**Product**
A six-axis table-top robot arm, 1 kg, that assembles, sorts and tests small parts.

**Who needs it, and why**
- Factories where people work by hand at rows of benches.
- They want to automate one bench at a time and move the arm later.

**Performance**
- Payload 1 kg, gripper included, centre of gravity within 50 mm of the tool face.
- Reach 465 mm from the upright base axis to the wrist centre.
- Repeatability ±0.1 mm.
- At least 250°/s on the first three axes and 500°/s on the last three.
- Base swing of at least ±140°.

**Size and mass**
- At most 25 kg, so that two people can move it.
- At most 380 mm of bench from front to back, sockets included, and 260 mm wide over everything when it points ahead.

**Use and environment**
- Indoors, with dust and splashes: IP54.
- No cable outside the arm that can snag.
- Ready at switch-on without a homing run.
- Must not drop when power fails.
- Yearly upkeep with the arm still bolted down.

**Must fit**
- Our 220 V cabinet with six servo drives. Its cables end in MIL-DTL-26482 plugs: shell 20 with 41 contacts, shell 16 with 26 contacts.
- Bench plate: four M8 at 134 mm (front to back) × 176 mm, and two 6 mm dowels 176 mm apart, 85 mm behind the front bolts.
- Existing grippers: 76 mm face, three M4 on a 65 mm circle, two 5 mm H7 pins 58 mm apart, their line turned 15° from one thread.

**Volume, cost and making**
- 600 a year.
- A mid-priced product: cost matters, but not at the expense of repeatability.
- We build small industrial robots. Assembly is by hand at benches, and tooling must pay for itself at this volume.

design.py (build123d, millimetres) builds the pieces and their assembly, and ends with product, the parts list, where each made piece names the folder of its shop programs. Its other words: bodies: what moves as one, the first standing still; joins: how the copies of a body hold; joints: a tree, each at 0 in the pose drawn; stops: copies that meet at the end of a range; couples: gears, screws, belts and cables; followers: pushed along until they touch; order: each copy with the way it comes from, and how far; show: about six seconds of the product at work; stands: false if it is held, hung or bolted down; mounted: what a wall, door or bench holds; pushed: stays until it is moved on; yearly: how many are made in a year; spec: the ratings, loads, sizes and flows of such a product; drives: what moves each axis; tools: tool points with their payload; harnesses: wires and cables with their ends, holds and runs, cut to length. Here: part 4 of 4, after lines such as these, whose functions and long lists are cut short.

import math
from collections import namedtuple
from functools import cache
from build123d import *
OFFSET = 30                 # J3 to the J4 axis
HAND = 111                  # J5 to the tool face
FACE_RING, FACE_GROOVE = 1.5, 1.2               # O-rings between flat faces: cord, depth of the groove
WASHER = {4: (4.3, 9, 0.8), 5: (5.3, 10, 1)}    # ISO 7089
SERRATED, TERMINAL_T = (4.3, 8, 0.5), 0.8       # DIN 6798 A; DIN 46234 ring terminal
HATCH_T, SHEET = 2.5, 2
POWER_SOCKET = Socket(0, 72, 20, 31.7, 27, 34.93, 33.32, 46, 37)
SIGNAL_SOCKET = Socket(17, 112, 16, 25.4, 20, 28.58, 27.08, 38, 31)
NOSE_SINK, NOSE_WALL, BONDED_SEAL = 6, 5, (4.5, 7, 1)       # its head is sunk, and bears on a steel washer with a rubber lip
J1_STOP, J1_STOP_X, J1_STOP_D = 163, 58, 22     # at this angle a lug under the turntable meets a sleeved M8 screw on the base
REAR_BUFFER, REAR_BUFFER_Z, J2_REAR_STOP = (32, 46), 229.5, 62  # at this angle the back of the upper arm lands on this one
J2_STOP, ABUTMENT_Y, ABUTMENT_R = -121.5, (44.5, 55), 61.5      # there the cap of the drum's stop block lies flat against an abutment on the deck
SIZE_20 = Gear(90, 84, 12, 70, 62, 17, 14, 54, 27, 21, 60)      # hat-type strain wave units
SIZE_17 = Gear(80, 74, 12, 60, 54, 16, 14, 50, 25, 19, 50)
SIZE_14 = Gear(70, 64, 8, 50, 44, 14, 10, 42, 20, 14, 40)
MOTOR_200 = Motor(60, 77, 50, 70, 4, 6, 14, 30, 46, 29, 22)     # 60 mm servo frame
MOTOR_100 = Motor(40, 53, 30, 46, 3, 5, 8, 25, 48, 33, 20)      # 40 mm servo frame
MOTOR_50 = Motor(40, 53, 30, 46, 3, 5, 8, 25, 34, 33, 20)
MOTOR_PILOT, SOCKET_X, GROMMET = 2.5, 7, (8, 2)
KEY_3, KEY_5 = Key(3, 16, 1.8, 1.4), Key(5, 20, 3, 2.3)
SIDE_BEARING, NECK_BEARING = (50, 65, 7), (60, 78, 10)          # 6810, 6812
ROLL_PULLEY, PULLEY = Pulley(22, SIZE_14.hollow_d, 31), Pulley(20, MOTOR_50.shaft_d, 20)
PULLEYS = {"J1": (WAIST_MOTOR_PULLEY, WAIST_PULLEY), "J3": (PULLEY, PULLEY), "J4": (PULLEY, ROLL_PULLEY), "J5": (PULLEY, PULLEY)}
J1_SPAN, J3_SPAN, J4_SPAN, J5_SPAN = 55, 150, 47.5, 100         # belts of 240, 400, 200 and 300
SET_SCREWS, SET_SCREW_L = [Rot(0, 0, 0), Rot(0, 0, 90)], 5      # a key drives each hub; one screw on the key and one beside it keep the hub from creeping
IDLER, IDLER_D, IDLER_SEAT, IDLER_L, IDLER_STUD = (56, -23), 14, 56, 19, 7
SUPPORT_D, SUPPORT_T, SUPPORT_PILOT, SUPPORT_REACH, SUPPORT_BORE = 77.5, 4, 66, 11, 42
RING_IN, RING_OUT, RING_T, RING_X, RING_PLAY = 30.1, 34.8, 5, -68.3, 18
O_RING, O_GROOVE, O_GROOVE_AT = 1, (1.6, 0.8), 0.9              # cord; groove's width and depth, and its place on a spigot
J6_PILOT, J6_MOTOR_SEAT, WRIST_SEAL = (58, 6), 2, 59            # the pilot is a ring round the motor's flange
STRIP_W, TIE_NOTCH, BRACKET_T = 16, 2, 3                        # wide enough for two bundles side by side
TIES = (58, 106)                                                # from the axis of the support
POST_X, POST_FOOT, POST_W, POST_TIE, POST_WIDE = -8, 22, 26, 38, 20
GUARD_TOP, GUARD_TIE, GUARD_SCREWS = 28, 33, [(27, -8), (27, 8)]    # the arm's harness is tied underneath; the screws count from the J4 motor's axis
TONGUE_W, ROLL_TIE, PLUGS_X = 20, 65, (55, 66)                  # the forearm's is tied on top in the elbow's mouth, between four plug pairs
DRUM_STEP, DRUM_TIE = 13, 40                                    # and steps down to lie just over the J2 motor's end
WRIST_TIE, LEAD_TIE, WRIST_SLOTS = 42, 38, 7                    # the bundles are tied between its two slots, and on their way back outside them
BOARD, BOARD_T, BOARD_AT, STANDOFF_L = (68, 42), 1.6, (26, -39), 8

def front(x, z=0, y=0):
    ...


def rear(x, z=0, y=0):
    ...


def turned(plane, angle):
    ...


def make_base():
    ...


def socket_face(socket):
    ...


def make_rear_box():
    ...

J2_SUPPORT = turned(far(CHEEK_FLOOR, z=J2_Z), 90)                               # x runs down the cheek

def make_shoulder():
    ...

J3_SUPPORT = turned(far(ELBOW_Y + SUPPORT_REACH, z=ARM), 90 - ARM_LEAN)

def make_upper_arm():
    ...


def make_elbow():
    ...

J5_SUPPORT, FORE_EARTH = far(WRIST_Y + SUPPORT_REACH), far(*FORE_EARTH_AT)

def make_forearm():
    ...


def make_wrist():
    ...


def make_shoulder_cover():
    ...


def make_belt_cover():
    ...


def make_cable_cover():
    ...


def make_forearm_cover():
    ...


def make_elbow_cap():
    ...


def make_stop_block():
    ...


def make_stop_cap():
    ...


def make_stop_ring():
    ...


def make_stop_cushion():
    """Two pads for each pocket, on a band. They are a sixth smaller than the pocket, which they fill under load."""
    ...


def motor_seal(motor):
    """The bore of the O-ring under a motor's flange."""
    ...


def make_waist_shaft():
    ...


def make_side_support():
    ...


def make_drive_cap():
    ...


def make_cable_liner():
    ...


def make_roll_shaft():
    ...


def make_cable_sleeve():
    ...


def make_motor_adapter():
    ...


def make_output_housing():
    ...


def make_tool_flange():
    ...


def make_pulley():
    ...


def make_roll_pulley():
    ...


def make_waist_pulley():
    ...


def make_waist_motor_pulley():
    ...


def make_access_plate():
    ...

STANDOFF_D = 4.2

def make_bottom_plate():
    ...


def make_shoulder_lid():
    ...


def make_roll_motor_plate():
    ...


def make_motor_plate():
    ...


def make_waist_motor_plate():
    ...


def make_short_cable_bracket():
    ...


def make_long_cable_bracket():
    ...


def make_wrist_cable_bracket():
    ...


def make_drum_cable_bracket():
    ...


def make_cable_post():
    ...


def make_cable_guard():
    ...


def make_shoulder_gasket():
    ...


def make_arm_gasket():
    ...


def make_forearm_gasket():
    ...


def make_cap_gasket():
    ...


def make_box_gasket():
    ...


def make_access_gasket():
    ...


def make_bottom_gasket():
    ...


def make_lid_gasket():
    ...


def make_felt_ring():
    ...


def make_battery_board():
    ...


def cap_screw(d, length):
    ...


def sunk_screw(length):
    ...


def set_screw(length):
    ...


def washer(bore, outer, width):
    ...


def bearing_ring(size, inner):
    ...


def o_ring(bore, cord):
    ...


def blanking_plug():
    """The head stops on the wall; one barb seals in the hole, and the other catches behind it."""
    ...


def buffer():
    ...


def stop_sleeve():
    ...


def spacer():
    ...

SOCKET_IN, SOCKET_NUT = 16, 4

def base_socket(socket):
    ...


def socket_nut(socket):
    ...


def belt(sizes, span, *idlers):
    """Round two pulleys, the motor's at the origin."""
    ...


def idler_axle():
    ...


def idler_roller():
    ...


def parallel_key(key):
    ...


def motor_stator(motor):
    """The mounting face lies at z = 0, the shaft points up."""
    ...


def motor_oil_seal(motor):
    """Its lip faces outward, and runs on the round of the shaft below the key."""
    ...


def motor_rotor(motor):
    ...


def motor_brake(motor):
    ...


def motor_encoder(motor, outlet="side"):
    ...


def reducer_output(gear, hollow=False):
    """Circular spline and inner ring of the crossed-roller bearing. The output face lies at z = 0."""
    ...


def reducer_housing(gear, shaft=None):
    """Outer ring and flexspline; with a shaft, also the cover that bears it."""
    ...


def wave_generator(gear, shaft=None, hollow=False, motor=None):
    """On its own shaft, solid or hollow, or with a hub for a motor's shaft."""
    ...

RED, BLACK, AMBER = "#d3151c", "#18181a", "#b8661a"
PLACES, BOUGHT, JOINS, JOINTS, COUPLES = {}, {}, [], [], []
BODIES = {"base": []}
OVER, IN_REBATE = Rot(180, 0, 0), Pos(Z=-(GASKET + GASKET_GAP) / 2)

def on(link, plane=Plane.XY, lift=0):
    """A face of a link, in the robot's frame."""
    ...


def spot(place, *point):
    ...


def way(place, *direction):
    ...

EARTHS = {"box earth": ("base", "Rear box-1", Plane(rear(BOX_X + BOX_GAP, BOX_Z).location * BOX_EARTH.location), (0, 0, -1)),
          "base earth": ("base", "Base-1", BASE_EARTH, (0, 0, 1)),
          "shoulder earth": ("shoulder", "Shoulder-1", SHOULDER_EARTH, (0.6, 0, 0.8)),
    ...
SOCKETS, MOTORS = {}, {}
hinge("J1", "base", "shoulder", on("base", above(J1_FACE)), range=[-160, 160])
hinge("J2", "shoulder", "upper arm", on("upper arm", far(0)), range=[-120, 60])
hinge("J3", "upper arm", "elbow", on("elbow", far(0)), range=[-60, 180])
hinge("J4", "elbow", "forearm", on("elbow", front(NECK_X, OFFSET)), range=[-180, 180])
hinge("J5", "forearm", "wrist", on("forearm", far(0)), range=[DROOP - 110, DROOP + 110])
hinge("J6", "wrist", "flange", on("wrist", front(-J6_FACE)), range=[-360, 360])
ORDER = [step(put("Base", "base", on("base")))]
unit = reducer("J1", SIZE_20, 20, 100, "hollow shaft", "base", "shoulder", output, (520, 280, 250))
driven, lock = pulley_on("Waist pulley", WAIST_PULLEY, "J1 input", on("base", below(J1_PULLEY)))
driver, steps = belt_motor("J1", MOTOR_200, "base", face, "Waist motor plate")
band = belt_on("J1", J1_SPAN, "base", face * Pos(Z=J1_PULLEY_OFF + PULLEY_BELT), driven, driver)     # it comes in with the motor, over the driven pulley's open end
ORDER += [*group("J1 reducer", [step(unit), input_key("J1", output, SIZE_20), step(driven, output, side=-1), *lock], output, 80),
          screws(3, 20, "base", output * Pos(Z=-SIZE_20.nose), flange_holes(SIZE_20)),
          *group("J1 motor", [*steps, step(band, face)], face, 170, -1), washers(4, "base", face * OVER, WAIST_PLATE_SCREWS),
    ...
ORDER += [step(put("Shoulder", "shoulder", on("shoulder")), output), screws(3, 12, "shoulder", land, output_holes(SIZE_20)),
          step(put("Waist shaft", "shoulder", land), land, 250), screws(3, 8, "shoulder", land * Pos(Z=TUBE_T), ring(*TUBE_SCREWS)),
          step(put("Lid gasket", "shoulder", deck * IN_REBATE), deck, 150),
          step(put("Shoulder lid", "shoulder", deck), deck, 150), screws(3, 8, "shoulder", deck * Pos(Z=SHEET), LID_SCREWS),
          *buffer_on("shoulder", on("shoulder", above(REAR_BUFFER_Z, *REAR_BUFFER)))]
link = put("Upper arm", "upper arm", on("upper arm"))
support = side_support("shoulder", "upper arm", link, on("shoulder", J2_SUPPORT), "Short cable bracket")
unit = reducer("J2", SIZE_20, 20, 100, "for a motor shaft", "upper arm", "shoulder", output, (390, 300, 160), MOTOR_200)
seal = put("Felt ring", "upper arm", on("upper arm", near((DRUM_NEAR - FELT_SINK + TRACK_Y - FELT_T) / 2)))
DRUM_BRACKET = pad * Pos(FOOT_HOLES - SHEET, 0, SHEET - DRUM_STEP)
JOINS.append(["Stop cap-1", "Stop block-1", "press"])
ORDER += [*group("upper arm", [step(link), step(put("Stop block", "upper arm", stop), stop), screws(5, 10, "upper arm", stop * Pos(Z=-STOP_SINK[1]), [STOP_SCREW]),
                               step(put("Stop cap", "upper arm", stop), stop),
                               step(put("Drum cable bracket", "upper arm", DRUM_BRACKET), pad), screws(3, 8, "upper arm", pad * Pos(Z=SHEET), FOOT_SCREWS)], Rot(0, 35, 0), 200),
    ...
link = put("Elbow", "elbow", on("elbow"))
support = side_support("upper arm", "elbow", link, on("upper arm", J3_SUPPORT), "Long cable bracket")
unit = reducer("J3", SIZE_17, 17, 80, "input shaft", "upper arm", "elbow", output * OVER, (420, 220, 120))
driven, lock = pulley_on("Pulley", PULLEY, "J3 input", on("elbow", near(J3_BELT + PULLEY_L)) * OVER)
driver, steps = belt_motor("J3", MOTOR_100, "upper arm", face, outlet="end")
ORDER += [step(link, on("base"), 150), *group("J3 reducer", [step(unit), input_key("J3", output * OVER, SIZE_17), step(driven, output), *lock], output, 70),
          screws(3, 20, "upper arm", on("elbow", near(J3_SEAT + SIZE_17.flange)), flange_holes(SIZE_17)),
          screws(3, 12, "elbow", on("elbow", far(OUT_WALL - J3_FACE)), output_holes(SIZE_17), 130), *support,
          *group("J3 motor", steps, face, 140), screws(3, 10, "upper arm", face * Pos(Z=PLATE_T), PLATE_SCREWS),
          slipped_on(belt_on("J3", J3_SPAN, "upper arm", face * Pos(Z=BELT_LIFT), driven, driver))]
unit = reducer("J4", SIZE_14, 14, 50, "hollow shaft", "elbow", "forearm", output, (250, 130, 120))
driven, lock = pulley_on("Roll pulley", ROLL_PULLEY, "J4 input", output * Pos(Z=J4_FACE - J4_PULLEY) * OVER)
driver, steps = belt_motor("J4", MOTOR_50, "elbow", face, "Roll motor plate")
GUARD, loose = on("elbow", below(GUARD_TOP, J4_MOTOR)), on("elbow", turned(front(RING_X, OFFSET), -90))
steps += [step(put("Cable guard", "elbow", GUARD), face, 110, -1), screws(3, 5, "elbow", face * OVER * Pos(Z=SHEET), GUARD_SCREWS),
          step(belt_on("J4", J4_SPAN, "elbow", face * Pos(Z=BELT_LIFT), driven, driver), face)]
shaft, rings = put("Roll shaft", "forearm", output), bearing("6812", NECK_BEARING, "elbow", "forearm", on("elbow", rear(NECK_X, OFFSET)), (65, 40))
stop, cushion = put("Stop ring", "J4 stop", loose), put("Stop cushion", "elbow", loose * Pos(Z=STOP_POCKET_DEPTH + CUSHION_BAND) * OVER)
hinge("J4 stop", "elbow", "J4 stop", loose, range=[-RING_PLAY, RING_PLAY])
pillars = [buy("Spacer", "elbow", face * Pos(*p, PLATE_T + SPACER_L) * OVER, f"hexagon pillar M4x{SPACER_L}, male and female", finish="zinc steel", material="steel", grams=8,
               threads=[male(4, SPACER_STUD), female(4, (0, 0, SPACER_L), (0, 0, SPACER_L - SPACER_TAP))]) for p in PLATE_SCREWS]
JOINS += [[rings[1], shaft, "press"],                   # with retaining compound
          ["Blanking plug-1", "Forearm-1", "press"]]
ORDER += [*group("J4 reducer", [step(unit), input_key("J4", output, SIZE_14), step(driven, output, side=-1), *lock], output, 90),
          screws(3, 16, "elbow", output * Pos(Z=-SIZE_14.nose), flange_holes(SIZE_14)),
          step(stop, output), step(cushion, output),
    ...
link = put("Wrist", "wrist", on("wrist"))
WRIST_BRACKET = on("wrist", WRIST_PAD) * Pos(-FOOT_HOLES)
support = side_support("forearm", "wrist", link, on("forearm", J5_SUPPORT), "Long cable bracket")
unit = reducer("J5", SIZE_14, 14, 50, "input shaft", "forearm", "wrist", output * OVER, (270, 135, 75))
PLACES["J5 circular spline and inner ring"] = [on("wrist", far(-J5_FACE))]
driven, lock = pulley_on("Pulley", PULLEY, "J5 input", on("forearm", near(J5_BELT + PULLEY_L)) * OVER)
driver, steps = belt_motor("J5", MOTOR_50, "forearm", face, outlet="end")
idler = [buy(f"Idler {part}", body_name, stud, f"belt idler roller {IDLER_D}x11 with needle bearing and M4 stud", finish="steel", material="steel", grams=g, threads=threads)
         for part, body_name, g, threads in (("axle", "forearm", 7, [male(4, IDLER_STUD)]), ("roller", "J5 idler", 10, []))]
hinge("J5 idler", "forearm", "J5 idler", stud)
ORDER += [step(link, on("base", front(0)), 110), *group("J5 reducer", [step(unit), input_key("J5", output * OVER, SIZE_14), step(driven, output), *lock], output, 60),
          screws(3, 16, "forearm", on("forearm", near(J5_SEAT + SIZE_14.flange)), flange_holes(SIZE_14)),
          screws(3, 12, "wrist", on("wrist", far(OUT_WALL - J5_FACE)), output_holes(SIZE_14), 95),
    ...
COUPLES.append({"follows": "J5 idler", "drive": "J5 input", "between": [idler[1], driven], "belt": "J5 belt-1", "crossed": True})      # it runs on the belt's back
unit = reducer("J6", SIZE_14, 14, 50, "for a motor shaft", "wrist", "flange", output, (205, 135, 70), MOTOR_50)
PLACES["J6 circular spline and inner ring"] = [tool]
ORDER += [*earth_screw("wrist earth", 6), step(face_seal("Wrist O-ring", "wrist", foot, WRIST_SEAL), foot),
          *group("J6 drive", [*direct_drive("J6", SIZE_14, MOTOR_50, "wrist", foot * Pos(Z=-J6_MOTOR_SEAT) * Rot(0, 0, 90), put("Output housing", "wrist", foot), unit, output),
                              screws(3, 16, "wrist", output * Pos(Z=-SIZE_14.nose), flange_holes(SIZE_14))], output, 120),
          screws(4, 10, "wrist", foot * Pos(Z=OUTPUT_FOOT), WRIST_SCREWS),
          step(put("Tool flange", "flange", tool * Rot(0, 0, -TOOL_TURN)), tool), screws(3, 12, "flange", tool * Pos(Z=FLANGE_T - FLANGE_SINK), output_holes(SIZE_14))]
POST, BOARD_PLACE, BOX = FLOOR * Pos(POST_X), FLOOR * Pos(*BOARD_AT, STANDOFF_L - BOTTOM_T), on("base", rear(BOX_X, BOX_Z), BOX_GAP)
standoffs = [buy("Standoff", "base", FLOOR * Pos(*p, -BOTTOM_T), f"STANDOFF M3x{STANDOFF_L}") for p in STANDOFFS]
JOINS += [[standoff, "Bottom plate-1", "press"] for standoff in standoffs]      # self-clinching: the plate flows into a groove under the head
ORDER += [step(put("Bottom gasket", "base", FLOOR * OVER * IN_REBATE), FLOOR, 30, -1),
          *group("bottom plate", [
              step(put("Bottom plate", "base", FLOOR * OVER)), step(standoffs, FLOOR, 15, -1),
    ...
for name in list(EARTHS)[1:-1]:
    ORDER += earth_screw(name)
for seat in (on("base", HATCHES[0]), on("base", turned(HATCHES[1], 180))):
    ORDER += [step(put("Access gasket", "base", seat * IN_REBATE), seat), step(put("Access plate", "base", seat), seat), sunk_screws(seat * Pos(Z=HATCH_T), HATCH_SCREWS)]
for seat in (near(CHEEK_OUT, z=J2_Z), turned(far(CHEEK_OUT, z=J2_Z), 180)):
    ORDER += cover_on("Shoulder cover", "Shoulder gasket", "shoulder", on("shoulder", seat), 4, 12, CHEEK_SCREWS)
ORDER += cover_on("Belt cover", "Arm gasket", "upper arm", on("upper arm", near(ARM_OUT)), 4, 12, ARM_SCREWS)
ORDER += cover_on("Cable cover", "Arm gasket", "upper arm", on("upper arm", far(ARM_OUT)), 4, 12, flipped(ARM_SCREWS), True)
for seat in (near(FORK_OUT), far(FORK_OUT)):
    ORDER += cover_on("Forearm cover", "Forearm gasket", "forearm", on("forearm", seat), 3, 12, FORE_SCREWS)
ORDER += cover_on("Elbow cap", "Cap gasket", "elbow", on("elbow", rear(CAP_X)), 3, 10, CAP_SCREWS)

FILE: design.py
# ================================================================ Harnesses
# Drives, fuses, supplies and the two-channel stop circuit are in the controller's cabinet. Motors and brakes enter by the power socket, encoders by the signal socket.
#   Motors    U, V, W and earth from each axis's servo drive, 220 V: 1.5 A (J1, J2), 1.1 A (J3), 0.6 A (J4 to J6). Their wires bear three times that.
#   Brakes    24 V, 0.3 A each, from the drive's brake output. They close by spring: the stop button cuts drives and brake outputs together.
#   Encoders  5 V, 0.5 A in all, by way of a fuse on the battery board; a twisted RS-485 pair from each straight to the socket.
#   Backup    3.6 V, 0.2 mA in all, from the lithium cell on the battery board, behind a fuse, a resistor and a diode.
#   Screen    the encoder wires have a bundle of their own, in a loose sleeve of knitted tinned copper under the grey braid. A screen wire to each encoder's cap
#             is bonded to it at both ends, and carries it through the plugs. It is earthed in the cabinet, and never meets 0 V.
#   Earth     every casting has its own screw, on a chain of AWG20 that passes no plug inside the arm: 0.07 ohm to the wrist. The ring terminals are made for two wires.
# No jacketed cable crosses a joint. The two bundles pass along each axis together, as greased, fine-stranded single wires in loose braids, through an acetal tube or liner.
# They are tied on both sides, untwisted at the middle of the travel. No wire in the sockets' size 20 contacts is thinner than AWG24.
# They run through the belts of J1 and J4: a new one is slipped over the sockets and the unscrewed board, which stays plugged in, or over the plugs under the elbow cap.

AXES = list(SOCKETS)
BRACKETS = [on(link, seat, SUPPORT_T + BRACKET_T) for link, seat in (("shoulder", J2_SUPPORT), ("upper arm", J3_SUPPORT), ("forearm", J5_SUPPORT))]
POST_FACE, DRUM_FACE, WRIST_FACE = POST * turned(rear(SHEET), 90).location, DRUM_BRACKET * Pos(Z=SHEET), WRIST_BRACKET * turned(front(0), 90).location
WRIST_SIDES = {"J5": -1, "J6": 1}
PLUGS = {"power": "Micro-Fit 2x3", "encoder": "DF11 2x3"}
# Plug pairs for power and encoder: what they are tied to, and where; z points to the motor's half.
PAIRS = {"J2": ("Long cable bracket-1", [BRACKETS[1] * turned(rear(TIES[1] - 4, 2, side * (STRIP_W / 2 + half)), 90).location for side, half in ((-1, 5), (1, 4))]),
         **{axis: ("Cable guard-1", [GUARD * OVER * Pos(x, side * (TONGUE_W / 2 + half)) for x, half in zip(PLUGS_X, (3.8, 3))]) for axis, side in WRIST_SIDES.items()}}
LOOM_D, UPPER_LOOM_D = 9.7, 7.8                 # both bundles in their braid, below and above the J3 motor
TRUNK_NETS, SUPPLY_NETS = ["VIN", "GND", "SCREEN"], ["+5V", "GND", "VBAT", "SCREEN"]


def power_wires(axis, gauge, start, end, pins=range(1, 7)):
    amps = SOCKETS[axis][1]
    phase = 22 if amps > 1.2 else gauge
    cores = [*[(net, phase, colour, amps) for net, colour in zip("UVW", ("red", "white", "black"))],
             ("PE", phase, "green-yellow", 0), ("BK+", gauge, "yellow", 0.3), ("BK-", gauge, "blue", 0.3)]
    return [[f"{axis}_{net}", f"{start}.{pin}", f"{end}.{k}", f"AWG{awg} {colour} PTFE flex 600 V", load] for k, (pin, (net, awg, colour, load)) in enumerate(zip(pins, cores), 1)]


def encoder_cores(axis):
    return list(zip([*SUPPLY_NETS, f"{axis}_SD+", f"{axis}_SD-"], ("red", "black", "brown", "grey", "blue", "violet"), (0.08, 0.08, 0.001, 0, 0.02, 0.02)))


def encoder_wires(axis, supply, data, first, gauge, end):
    """Supply and screen from one plug; the data pair, in its own gauge, from the same or another."""
    starts = [*[(f"{supply}.{k}", 28, "") for k in range(1, 5)], *[(f"{data}.{first + k}", gauge, ", twisted pair") for k in range(2)]]
    return [[net, pin, f"{end}.{k}", f"AWG{awg} {colour} PTFE flex{lay}", amps] for k, ((net, colour, amps), (pin, awg, lay)) in enumerate(zip(encoder_cores(axis), starts), 1)]


def earth_chain(*pins):
    return [["PE", a, b, "AWG20 green-yellow PTFE flex 600 V"] for a, b in zip(pins, pins[1:])]


def earth_ends(names):
    return {name: {"on": casting, "by": "ring M4", "mm2": 1.5, "at": spot(on(link, seat, SERRATED[2])), "out": way(on(link), *out), "row": way(on(link, seat))}
            for name in names for link, casting, seat, out in [EARTHS[name]]}


def socket_end(name, socket, pins):
    return {name: {"on": "Rear box-1", "drawn": f"{name.title()} socket-1", "by": f"M23 {pins}",
                   "amps": 7.5, "mm2": 0.6, "at": spot(BOX * socket_face(socket).location, 0, 0, -SOCKET_IN), "out": way(BOX, 0, 0, -1)}}


def motor_end(axis, kind, lift=0, **facts):
    mouth = SOCKETS[axis][0][list(PLUGS).index(kind)]
    return {f"{axis} {kind}": {"on": MOTORS[axis][3], "by": PLUGS[kind], "at": spot(mouth, 0, 0, lift), "out": way(mouth), "row": way(mouth, 1, 0, 0), "keyed": "numbered sleeve", **facts}}


def pair_end(axis, kind, other, out):
    holder, place = PAIRS[axis][0], PAIRS[axis][1][list(PLUGS).index(kind)]
    return {f"{axis} {kind} pair": {"on": holder, "by": PLUGS[kind], "at": spot(place), "out": way(place, 0, 0, out), "row": way(place, 1, 0, 0),
                                    "mates": f"{other['name']}.{axis} {kind} pair", "keyed": "numbered sleeve"}}


def pair_leads(kind, hold, length, *points):
    return [[hold, length, *via(on("elbow"), *[(x, side * y, z) for x, y, z in points]), f"{axis} {kind} pair"] for axis, side in WRIST_SIDES.items()]


def tie(holder, place, x, side, d):
    """A bundle d across that lies along the x of a place, to one side of the middle. The ties of the two bundles share a notch."""
    return {"tie": holder, "at": spot(place, x + 1.2 * side, side * (d / 2 + 0.3), d / 2 + 0.5), "along": way(place, 1, 0, 0)}     # over a wrap of rubber tape


def via(place, *points):
    return [spot(place, *p) for p in points]


def braided(*run):
    return {"via": list(run), "cover": "braid"}


def screened(*run):
    return {"via": list(run), "cover": "grey braid"}


def wrist_ties(kind, side, d):
    return {f"{kind} prong": tie("Long cable bracket-2", BRACKETS[2], TIES[0], side, d), f"{kind} wrist": tie("Wrist cable bracket-1", WRIST_FACE, WRIST_TIE, -side, d),
            f"{kind} lead": tie("Wrist cable bracket-1", WRIST_FACE * Pos(0, -side * (WRIST_SLOTS + 2.5)), LEAD_TIE, -side, d)}


def wrist_spine(kind, covered, side):
    """A bundle's way to the last two motors. It follows J5's axis from under the cover to the J6 motor and turns back there; a last tie keeps it off the liner's lip."""
    s = 2.4 * side
    return [covered("forearm", 99, *via(on("forearm"), (88, 65, -9 * side), (88, 65, -25 * side), (100, 58, -25 * side)), f"J5 {kind}"),
            covered("forearm", 48.5 - side, f"{kind} prong"),
            covered(f"{kind} prong", 140, *via(on("forearm"), (36, 72, -s), (17, 87, -s), (3, 72, -s), (0, 42, -s)), f"{kind} wrist"),
            covered(f"{kind} wrist", 32, *via(WRIST_FACE, (WRIST_TIE + 11, -side * WRIST_SLOTS, 2)), f"{kind} lead"),
            covered(f"{kind} lead", 36, *via(on("wrist"), (-2, 30, -11 * side), (4, 36 + side, -8 * side)), f"J6 {kind}")]


ARM_EARTHS, FORE_EARTHS = list(EARTHS)[:5], list(EARTHS)[5:]
ARM_HARNESS = {
    "name": "Arm harness", "after": "Waist shaft-1",
    "ends": {**socket_end("power", POWER_SOCKET, 41), **socket_end("signal", SIGNAL_SOCKET, 26), **earth_ends(ARM_EARTHS), "trunk": {"board": "Battery board-1", "ref": "J7"},
             **{f"{axis} board": {"board": "Battery board-1", "ref": axis, "keyed": "all alike, any order"} for axis in AXES}},
    "wires": [*earth_chain("power.19", "box earth.1"), *earth_chain("power.26", *[f"{name}.1" for name in ARM_EARTHS[1:]]),
              *[[net, f"signal.{18 + k}", f"trunk.{k}", f"AWG24 {colour} PTFE flex", amps]
                for k, (net, colour, amps) in enumerate(zip(TRUNK_NETS, ("red", "black", "grey"), (0.5, 0.5, 0)), 1)]],
    "holds": {"power base": {"at": [46, 5, 33], "along": [1, 0, 0]}, "encoder base": {"at": [46, -5, 37], "along": [1, 0, 0]}, "fan": {"at": [26, -36, 59], "along": [0, 0, 1]},
              "post": tie("Cable post-1", POST_FACE, POST_TIE, 0, LOOM_D), "cheek": tie("Short cable bracket-1", BRACKETS[0], TIES[0], 0, LOOM_D),
              "drum": tie("Drum cable bracket-1", DRUM_FACE, DRUM_TIE, 0, LOOM_D), "arm low": tie("Long cable bracket-1", BRACKETS[1], TIES[1], 0, LOOM_D),
              "arm high": tie("Long cable bracket-1", BRACKETS[1], TIES[0], 0, UPPER_LOOM_D), "elbow": tie("Cable guard-1", GUARD * Pos(Z=SHEET), GUARD_TIE, 0, UPPER_LOOM_D)},
    "runs": [
        # in the base
        braided("power", 140, "power base"),
        ["power", 80, [150, -12, 92], [166, -20, 106], "box earth"],
        ["power base", 108, [22, 18, 36], [10, 40, 58], [3, 60, 62], "base earth"],
        ["power base", 138, [10, 26, 30], [-25, 50, 30], [-48, 52, 30], "J1 power"],
        braided("power base", 64, [14, 5, 24], "post"),
        screened("signal", 150, [110, 0, 88], "encoder base"),
        screened("encoder base", 148, [22, 4, 44], [6, 28, 40], [-25, 50, 36], [-46, 52, 32], "J1 encoder"),
        ["encoder base", 104, [22, -12, 46], [14, -18, 72], [24, -32, 76], "fan"],
        ["fan", 46, "trunk"],
        *[["fan", length, f"{axis} board"] for axis, length in zip(AXES, (46, 42, 42, 46, 50, 44))],
        screened("encoder base", 64, [14, -4, 27], "post"),
        # From the post to the elbow the power bundle and the screened encoder bundle share one braid: they twist as one, and cannot wring each other in the waist's tube.
        braided("post", 264, [0, 0, 125], [0, 0, 155], [0, 0, 185], [0, 8, 206], [0, 28, 212], [0, 62, 209], [0, 86, 221], "cheek"),
        braided("cheek", 127, *via(BRACKETS[0], (38, 0, 10), (18, 0, 18), (4, 0, 14), (0, 0, 0)), *via(DRUM_FACE, (17, 0, 24), (24, 0, 9)), "drum"),
        braided("drum", 144, *via(on("upper arm"), (39, 50, 8), (51, 50, 45), (54, 61, 85)), "arm low"),
        braided("arm low", TIES[1] - TIES[0], "arm high"),
        braided("arm high", 160, *via(BRACKETS[1], (24, 0, 15), (4, 0, 9), (0, 0, -8)), *via(on("elbow"), (-3, 38, 2), (-8, 20, 11), (-4, 4, 20)), "elbow"),
        # branches in shoulder and upper arm
        ["cheek", 76, *via(on("upper arm"), (10, 92, -40), (20, 95, -18), (34, 93, -8), (41, 88, -18)), "shoulder earth"],
        ["arm low", 45, *via(BRACKETS[1], (86, -5, 10), (80, -10, 7)), "J2 power pair"],
        ["arm low", 122, *via(BRACKETS[1], (88, 4, 14), (96, 23, 9), (122, 23, -8), (141, 13, -19)), "J3 power"],
        ["arm low", 45, "arm earth"],
        screened("arm low", 62, *via(BRACKETS[1], (88, 5, 12), (78, 10, 11), (82, 13, 2)), "J2 encoder pair"),
        screened("arm low", 116, *via(BRACKETS[1], (91, 10, 10), (99, 19, 6), (118, 17, -10), (139, -1, -21)), "J3 encoder"),
        # in the elbow
        ["elbow", 55, *via(on("elbow"), (46, 2, 21)), "J4 power"],
        ["elbow", 62, *via(on("elbow"), (27, -14, 22), (27, -28, 38)), "elbow earth"],
        *pair_leads("power", "elbow", 45, (22, 2, 16), (27, 8, 8), (35, 13, 10)),
        screened("elbow", 58, *via(on("elbow"), (46, -2, 21)), "J4 encoder"),
        *[screened(*run) for run in pair_leads("encoder", "elbow", 55, (26, 2, 17), (35, 6, 9), (44, 11, 10))],
    ],
}
FOREARM_HARNESS = {
    "name": "Forearm harness", "after": "J5 belt-1", "ends": earth_ends(FORE_EARTHS),
    "wires": earth_chain(*[f"{name}.1" for name in FORE_EARTHS]),
    "holds": {"roll": tie("Cable guard-1", GUARD * OVER, ROLL_TIE, 0, 5.7), "forearm": tie("Long cable bracket-2", BRACKETS[2], TIES[1], 0, 5.7),
              **wrist_ties("power", 1, 3.6), **wrist_ties("encoder", -1, 2.9)},
    "runs": [
        *pair_leads("power", "roll", 62, (60, 2, 37), (54, 7, 49), (41, 12, 49)),
        *[screened(*run) for run in pair_leads("encoder", "roll", 62, (63, 2, 34), (63, 6, 45), (53, 11, 47))],
        ["onward earth", 80, *via(on("elbow"), (36, 26, 42), (56, 23, 35), (64, 11, 31)), "roll"],
        braided("roll", 232, *via(on("elbow"), (-28, 0, OFFSET), (-92, 0, OFFSET)), *via(on("forearm"), (131, 20, 0), (126, 46, 0)), "forearm"),
        ["forearm", 55, "forearm earth"],
        *wrist_spine("power", braided, 1), *wrist_spine("encoder", screened, -1),
        ["power wrist", 112, *via(on("wrist"), (-33, 25, -8), (-20, 22, -26), (12, 14, -26), (24, 2, -21)), "wrist earth"],
    ],
}
# The J2 motor lies deep in the drum, so it has flying leads that reach the cable cover.
J2_LEADS = {"name": "J2 motor leads", "after": "@rear box", "ends": {**motor_end("J2", "power", GROMMET[1], by="lead"), **motor_end("J2", "encoder", GROMMET[1], by="lead")},
            "wires": power_wires("J2", 24, "J2 power pair", "J2 power"),
            "cables": [{"kind": "6x0.08 screened robot cable", "from": "J2 encoder pair", "to": "J2 encoder",
                        "cores": [[net, str(k), str(k), colour, amps] for k, (net, colour, amps) in enumerate(encoder_cores("J2"), 1)]}],
            "runs": [{"via": ["J2 power", 142, *via(on("upper arm"), (58, 40, 45), (73, 60, 90)), "J2 power pair"], "cover": "sleeve"},
                     ["J2 encoder", 134, *via(on("upper arm"), (54, 36, 42), (48, 62, 82)), "J2 encoder pair"]]}
for k, axis in enumerate(AXES):
    pair = " pair" if axis in PAIRS else ""
    pins = [3 * k + 1, 3 * k + 2, 3 * k + 3, 20 + k, 30 + 2 * k, 31 + 2 * k]    # earths and empty contacts stand between the phases and the brakes
    ARM_HARNESS["wires"] += power_wires(axis, 24, "power", f"{axis} power{pair}", pins)
    ARM_HARNESS["wires"] += encoder_wires(axis, f"{axis} board", "signal", 3 * k + 1, 24, f"{axis} encoder{pair}")
    onward = FOREARM_HARNESS if axis in WRIST_SIDES else J2_LEADS
    for kind in PLUGS:
        ARM_HARNESS["ends"] |= pair_end(axis, kind, onward, -1) if pair else motor_end(axis, kind)
        if pair:
            onward["ends"] |= pair_end(axis, kind, ARM_HARNESS, 1)
for axis in WRIST_SIDES:
    FOREARM_HARNESS["wires"] += power_wires(axis, 26, f"{axis} power pair", f"{axis} power")
    FOREARM_HARNESS["wires"] += encoder_wires(axis, f"{axis} encoder pair", f"{axis} encoder pair", 5, 28, f"{axis} encoder")
    for kind in PLUGS:                                  # these housings go on after the wires have passed the J4 sleeve
        FOREARM_HARNESS["ends"] |= motor_end(axis, kind, fitted_in_place=True, after="Tool flange-1")
# The arm's harness comes finished and tested. It is led up through the waist and out into the far cheek while the lid is off, and hangs there until the links are on.
for place in (*ARM_HARNESS["ends"].values(), *ARM_HARNESS["holds"].values()):
    place["after"] = "@rear box"


def copies(piece, shape):
    return [place * shape for place in PLACES[piece]]


if __name__ == "__main__":
    assembly = Compound(children=[
        *copies("Base", make_base()),  # Base
        *copies("Rear box", make_rear_box()),  # Rear box
        *copies("Shoulder", make_shoulder()),  # Shoulder
        *copies("Upper arm", make_upper_arm()),  # Upper arm
        *copies("Elbow", make_elbow()),  # Elbow
        *copies("Forearm", make_forearm()),  # Forearm
        *copies("Wrist", make_wrist()),  # Wrist
        *copies("Shoulder cover", make_shoulder_cover()),  # Shoulder cover
        *copies("Belt cover", make_belt_cover()),  # Belt cover
        *copies("Cable cover", make_cable_cover()),  # Cable cover
        *copies("Forearm cover", make_forearm_cover()),  # Forearm cover
        *copies("Elbow cap", make_elbow_cap()),  # Elbow cap
        *copies("Waist shaft", make_waist_shaft()),  # Waist shaft
        *copies("Side support", make_side_support()),  # Side support
        *copies("Drive cap", make_drive_cap()),  # Drive cap
        *copies("Roll shaft", make_roll_shaft()),  # Roll shaft
        *copies("Cable sleeve", make_cable_sleeve()),  # Cable sleeve
        *copies("Motor adapter", make_motor_adapter()),  # Motor adapter
        *copies("Output housing", make_output_housing()),  # Output housing
        *copies("Tool flange", make_tool_flange()),  # Tool flange
        *copies("Cable liner", make_cable_liner()),  # Cable liner
        *copies("Pulley", make_pulley()),  # Pulley
        *copies("Roll pulley", make_roll_pulley()),  # Roll pulley
        *copies("Waist pulley", make_waist_pulley()),  # Waist pulley
        *copies("Waist motor pulley", make_waist_motor_pulley()),  # Waist motor pulley
        *copies("Access plate", make_access_plate()),  # Access plate
        *copies("Bottom plate", make_bottom_plate()),  # Bottom plate
        *copies("Shoulder lid", make_shoulder_lid()),  # Shoulder lid
        *copies("Motor plate", make_motor_plate()),  # Motor plate
        *copies("Roll motor plate", make_roll_motor_plate()),  # Roll motor plate
        *copies("Stop ring", make_stop_ring()),  # Stop ring
        *copies("Waist motor plate", make_waist_motor_plate()),  # Waist motor plate
        *copies("Short cable bracket", make_short_cable_bracket()),  # Short cable bracket
        *copies("Long cable bracket", make_long_cable_bracket()),  # Long cable bracket
        *copies("Cable post", make_cable_post()),  # Cable post
        *copies("Cable guard", make_cable_guard()),  # Cable guard
        *copies("Wrist cable bracket", make_wrist_cable_bracket()),  # Wrist cable bracket
        *copies("Shoulder gasket", make_shoulder_gasket()),  # Shoulder gasket
        *copies("Arm gasket", make_arm_gasket()),  # Arm gasket
        *copies("Forearm gasket", make_forearm_gasket()),  # Forearm gasket
        *copies("Access gasket", make_access_gasket()),  # Access gasket
        *copies("Bottom gasket", make_bottom_gasket()),  # Bottom gasket
        *copies("Lid gasket", make_lid_gasket()),  # Lid gasket
        *copies("Felt ring", make_felt_ring()),  # Felt ring
        *copies("Box gasket", make_box_gasket()),  # Box gasket
        *copies("Cap gasket", make_cap_gasket()),  # Cap gasket
        *copies("Battery board", make_battery_board()),  # Battery board
        *copies("Drum cable bracket", make_drum_cable_bracket()),  # Drum cable bracket
        *copies("Stop block", make_stop_block()),  # Stop block
        *copies("Stop cap", make_stop_cap()),  # Stop cap
        *copies("Stop cushion", make_stop_cushion()),  # Stop cushion
        *copies("Motor 200 W stator", motor_stator(MOTOR_200)),  # Motor 200 W stator
        *copies("Motor 200 W rotor", motor_rotor(MOTOR_200)),  # Motor 200 W rotor
        *copies("Motor 200 W brake", motor_brake(MOTOR_200)),  # Motor 200 W brake
        *copies("Motor 200 W encoder", motor_encoder(MOTOR_200)),  # Motor 200 W encoder
        *copies("Motor 200 W lead encoder", motor_encoder(MOTOR_200, "lead")),  # Motor 200 W lead encoder
        *copies("Motor 200 W oil seal", motor_oil_seal(MOTOR_200)),  # Motor 200 W oil seal
        *copies("Motor 100 W stator", motor_stator(MOTOR_100)),  # Motor 100 W stator
        *copies("Motor 100 W rotor", motor_rotor(MOTOR_100)),  # Motor 100 W rotor
        *copies("Motor 100 W brake", motor_brake(MOTOR_100)),  # Motor 100 W brake
        *copies("Motor 100 W end encoder", motor_encoder(MOTOR_100, "end")),  # Motor 100 W end encoder
        *copies("Motor 100 W oil seal", motor_oil_seal(MOTOR_100)),  # Motor 100 W oil seal
        *copies("Motor 50 W stator", motor_stator(MOTOR_50)),  # Motor 50 W stator
        *copies("Motor 50 W rotor", motor_rotor(MOTOR_50)),  # Motor 50 W rotor
        *copies("Motor 50 W brake", motor_brake(MOTOR_50)),  # Motor 50 W brake
        *copies("Motor 50 W encoder", motor_encoder(MOTOR_50)),  # Motor 50 W encoder
        *copies("Motor 50 W end encoder", motor_encoder(MOTOR_50, "end")),  # Motor 50 W end encoder
        *copies("Motor 50 W oil seal", motor_oil_seal(MOTOR_50)),  # Motor 50 W oil seal
        *copies("J1 flexspline and outer ring", reducer_housing(SIZE_20, SIZE_20.hollow_d)),  # J1 flexspline and outer ring
        *copies("J1 circular spline and inner ring", reducer_output(SIZE_20, True)),  # J1 circular spline and inner ring
        *copies("J1 wave generator", wave_generator(SIZE_20, SIZE_20.hollow_d, True)),  # J1 wave generator
        *copies("J2 flexspline and outer ring", reducer_housing(SIZE_20)),  # J2 flexspline and outer ring
        *copies("J2 circular spline and inner ring", reducer_output(SIZE_20)),  # J2 circular spline and inner ring
        *copies("J2 wave generator", wave_generator(SIZE_20, motor=MOTOR_200)),  # J2 wave generator
        *copies("J3 flexspline and outer ring", reducer_housing(SIZE_17, PULLEY.bore)),  # J3 flexspline and outer ring
        *copies("J3 circular spline and inner ring", reducer_output(SIZE_17)),  # J3 circular spline and inner ring
        *copies("J3 wave generator", wave_generator(SIZE_17, PULLEY.bore)),  # J3 wave generator
        *copies("J4 flexspline and outer ring", reducer_housing(SIZE_14, SIZE_14.hollow_d)),  # J4 flexspline and outer ring
        *copies("J4 circular spline and inner ring", reducer_output(SIZE_14, True)),  # J4 circular spline and inner ring
        *copies("J4 wave generator", wave_generator(SIZE_14, SIZE_14.hollow_d, True)),  # J4 wave generator
        *copies("J5 flexspline and outer ring", reducer_housing(SIZE_14, PULLEY.bore)),  # J5 flexspline and outer ring
        *copies("J5 circular spline and inner ring", reducer_output(SIZE_14)),  # J5 circular spline and inner ring
        *copies("J5 wave generator", wave_generator(SIZE_14, PULLEY.bore)),  # J5 wave generator
        *copies("J6 flexspline and outer ring", reducer_housing(SIZE_14)),  # J6 flexspline and outer ring
        *copies("J6 circular spline and inner ring", reducer_output(SIZE_14)),  # J6 circular spline and inner ring
        *copies("J6 wave generator", wave_generator(SIZE_14, motor=MOTOR_50)),  # J6 wave generator
        *copies("J1 belt", belt(PULLEYS["J1"], J1_SPAN)),  # J1 belt

        *copies("J3 belt", belt(PULLEYS["J3"], J3_SPAN)),  # J3 belt
        *copies("J4 belt", belt(PULLEYS["J4"], J4_SPAN)),  # J4 belt
        *copies("J5 belt", belt(PULLEYS["J5"], J5_SPAN, IDLER)),  # J5 belt
        *copies("Idler axle", idler_axle()),  # Idler axle
        *copies("Idler roller", idler_roller()),  # Idler roller
        *copies("Bearing 6810 outer ring", bearing_ring(SIDE_BEARING, False)),  # Bearing 6810 outer ring
        *copies("Bearing 6810 inner ring", bearing_ring(SIDE_BEARING, True)),  # Bearing 6810 inner ring
        *copies("Bearing 6812 outer ring", bearing_ring(NECK_BEARING, False)),  # Bearing 6812 outer ring
        *copies("Bearing 6812 inner ring", bearing_ring(NECK_BEARING, True)),  # Bearing 6812 inner ring
        *copies("J2 O-ring", o_ring(SIZE_20.spigot - 2 * O_GROOVE[1], O_RING)),  # J2 O-ring
        *copies("J6 O-ring", o_ring(SIZE_14.spigot - 2 * O_GROOVE[1], O_RING)),  # J6 O-ring
        *copies("J2 motor O-ring", o_ring(motor_seal(MOTOR_200), FACE_RING)),  # J2 motor O-ring
        *copies("J6 motor O-ring", o_ring(motor_seal(MOTOR_50), FACE_RING)),  # J6 motor O-ring
        *copies("Wrist O-ring", o_ring(WRIST_SEAL, FACE_RING)),  # Wrist O-ring
        *copies("Bonded seal", washer(*BONDED_SEAL)),  # Bonded seal
        *copies("Tension screw", cap_screw(4, 16)),  # Tension screw
        *copies("Blanking plug", blanking_plug()),  # Blanking plug
        *copies("Buffer", buffer()),  # Buffer
        *copies("Stop sleeve", stop_sleeve()),  # Stop sleeve
        *copies("Spacer", spacer()),  # Spacer
        *copies("Power socket", base_socket(POWER_SOCKET)),  # Power socket
        *copies("Power socket nut", socket_nut(POWER_SOCKET)),  # Power socket nut
        *copies("Power socket O-ring", o_ring(POWER_SOCKET.seal, FACE_RING)),  # Power socket O-ring
        *copies("Signal socket", base_socket(SIGNAL_SOCKET)),  # Signal socket
        *copies("Signal socket nut", socket_nut(SIGNAL_SOCKET)),  # Signal socket nut
        *copies("Signal socket O-ring", o_ring(SIGNAL_SOCKET.seal, FACE_RING)),  # Signal socket O-ring
        *copies("Standoff", washer(3, STANDOFF_D, STANDOFF_L)),  # Standoff
        *copies("Serrated washer", washer(*SERRATED)),  # Serrated washer
        *copies("Washer M4", washer(*WASHER[4])),  # Washer M4
        *copies("Washer M5", washer(*WASHER[5])),  # Washer M5
        *copies("Key 3x3x16", parallel_key(KEY_3)),  # Key 3x3x16
        *copies("Key 5x5x20", parallel_key(KEY_5)),  # Key 5x5x20
        *copies("Set screw M3x5", set_screw(SET_SCREW_L)),  # Set screw M3x5
        *copies("Sunk screw M3x8", sunk_screw(8)),  # Sunk screw M3x8
        *copies("Screw M3x5", cap_screw(3, 5)),  # Screw M3x5
        *copies("Screw M3x8", cap_screw(3, 8)),  # Screw M3x8
        *copies("Screw M3x10", cap_screw(3, 10)),  # Screw M3x10
        *copies("Screw M3x12", cap_screw(3, 12)),  # Screw M3x12
        *copies("Screw M3x16", cap_screw(3, 16)),  # Screw M3x16
        *copies("Screw M3x20", cap_screw(3, 20)),  # Screw M3x20
        *copies("Screw M3x30", cap_screw(3, 30)),  # Screw M3x30
        *copies("Screw M4x6", cap_screw(4, 6)),  # Screw M4x6
        *copies("Screw M4x8", cap_screw(4, 8)),  # Screw M4x8
        *copies("Screw M4x10", cap_screw(4, 10)),  # Screw M4x10
        *copies("Screw M4x12", cap_screw(4, 12)),  # Screw M4x12
        *copies("Screw M4x16", cap_screw(4, 16)),  # Screw M4x16
        *copies("Screw M5x10", cap_screw(5, 10)),  # Screw M5x10
        *copies("Screw M5x20", cap_screw(5, 20)),  # Screw M5x20
        *copies("Screw M8x16", cap_screw(8, 16)),  # Screw M8x16
    ])

MADE = [                                                # the foundry heat-treats the castings to T6 before they are machined
    ("aluminium A356", f"{BLACK} paint", ["Base", "Rear box"]),
    ("aluminium A356", f"{RED} paint", ["Shoulder", "Upper arm", "Elbow", "Forearm", "Wrist"]),
    ("ABS", f"{BLACK} plastic", ["Shoulder cover", "Belt cover", "Cable cover", "Forearm cover"]),
    ("ABS", f"{RED} plastic", ["Elbow cap"]),
    ("aluminium 6061-T6", "aluminium", ["Side support", "Drive cap", "Motor adapter", "Waist motor plate", "Pulley", "Roll pulley", "Waist pulley", "Waist motor pulley"]),
    ("aluminium 7075-T6", "aluminium", ["Roll shaft"]),
    ("aluminium 6061-T6", f"{BLACK} anodised", ["Output housing"]),                 # its faces to wrist, motor and reducer are masked, and carry the earth
    ("steel C45", "blackened steel", ["Tool flange"]),
    ("acetal (POM)", "white plastic", ["Waist shaft", "Cable sleeve", "Cable liner"]),
    ("aluminium 5052-H32", f"{BLACK} paint", ["Access plate", "Shoulder lid"]),
    ("steel DC01", f"{BLACK} paint", ["Bottom plate"]),
    ("structural steel S355", "zinc steel", ["Motor plate", "Roll motor plate", "Drum cable bracket",
                                             "Short cable bracket", "Long cable bracket", "Wrist cable bracket", "Cable post", "Cable guard"]),
    ("foam", "black rubber", ["Shoulder gasket", "Arm gasket", "Forearm gasket", "Access gasket", "Bottom gasket", "Lid gasket", "Cap gasket"]),     # closed-cell EPDM
    ("rubber NBR", "black rubber", ["Box gasket"]),
    ("felt", f"{BLACK} felt", ["Felt ring"]),
    ("FR4", "green plastic", ["Battery board"]),
    ("alloy steel 42CrMo4", "blackened steel", ["Stop block"]),
    ("wear steel 450 HB", "blackened steel", ["Stop ring"]),
    ("TPU", f"{AMBER} plastic", ["Stop cap", "Stop cushion"]),                      # 95 Shore A
]
# Rated and peak torque in N m, and degrees a second. The motors give three times their rated torque for seconds and run to 6000 rpm; the reducers pass 75 %.
# Each figure is the lesser of that and the reducer's own rating, to which the drive's current is limited.
RATINGS = {"J1": (40, 82, 324), "J2": (40, 82, 297), "J3": (19, 43, 337), "J4": (5.4, 18, 562), "J5": (5.4, 18, 600), "J6": (5.4, 18, 600)}

product = {
    "name": "Six-axis table-top robot arm, 1 kg",
    "yearly": 600,
    "pieces": {**{name: {"folder": name.lower().replace(" ", "_"), "material": material, "finish": finish} for material, finish, names in MADE for name in names}, **BOUGHT},
    "bodies": BODIES,
    "joins": JOINS,
    "joints": JOINTS,
    "stops": [*[{"joint": "J1", "at": side * J1_STOP, "between": ["Shoulder-1", "Stop sleeve-1"]} for side in (-1, 1)],
              {"joint": "J2", "at": J2_STOP, "between": ["Stop cap-1", "Shoulder-1"]}, {"joint": "J2", "at": J2_REAR_STOP, "between": ["Upper arm-1", "Buffer-1"]},
              *[{"joint": "J4 stop", "at": side * RING_PLAY, "between": ["Stop ring-1", "Stop cushion-1"]} for side in (-1, 1)]],
    "couples": COUPLES,
    "followers": [{"joint": "J4 stop", "between": ["Stop ring-1", "Roll shaft-1"], "pushed": True}],
    "drives": [{"joint": axis, "by": MOTORS[axis][:2], "rated": rated, "peak": peak, "speed": speed, "brake": True} for axis, (rated, peak, speed) in RATINGS.items()],
    "tools": [{"on": "Tool flange-1", "at": spot(on("wrist"), -HAND, 0, 0), "payload_kg": 1}],
    "harnesses": [ARM_HARNESS, J2_LEADS, FOREARM_HARNESS],
    "order": ORDER,
    "stands": False,
    "mounted": ["Base-1"],
    "show": [
        {"move": {"J1": 80, "J2": -50, "J3": 15, "J5": -50, "J6": 90}, "seconds": 1.3},
        {"move": {"J2": -5, "J3": 25, "J5": -30}, "seconds": 0.8},
        {"move": {"J1": 0, "J2": 20, "J3": 20, "J4": 180, "J5": 60, "J6": -90}, "seconds": 1.3},
        {"move": {"J1": -85, "J2": -55, "J3": 25, "J4": 0, "J5": -55, "J6": -270}, "seconds": 1.5},
        {"move": {"J1": 0, "J2": 0, "J3": 0, "J5": 0, "J6": 0}, "seconds": 1.3},
    ],
    "spec": {"grams": 21000, "volts": 220, "ip": 54},
}
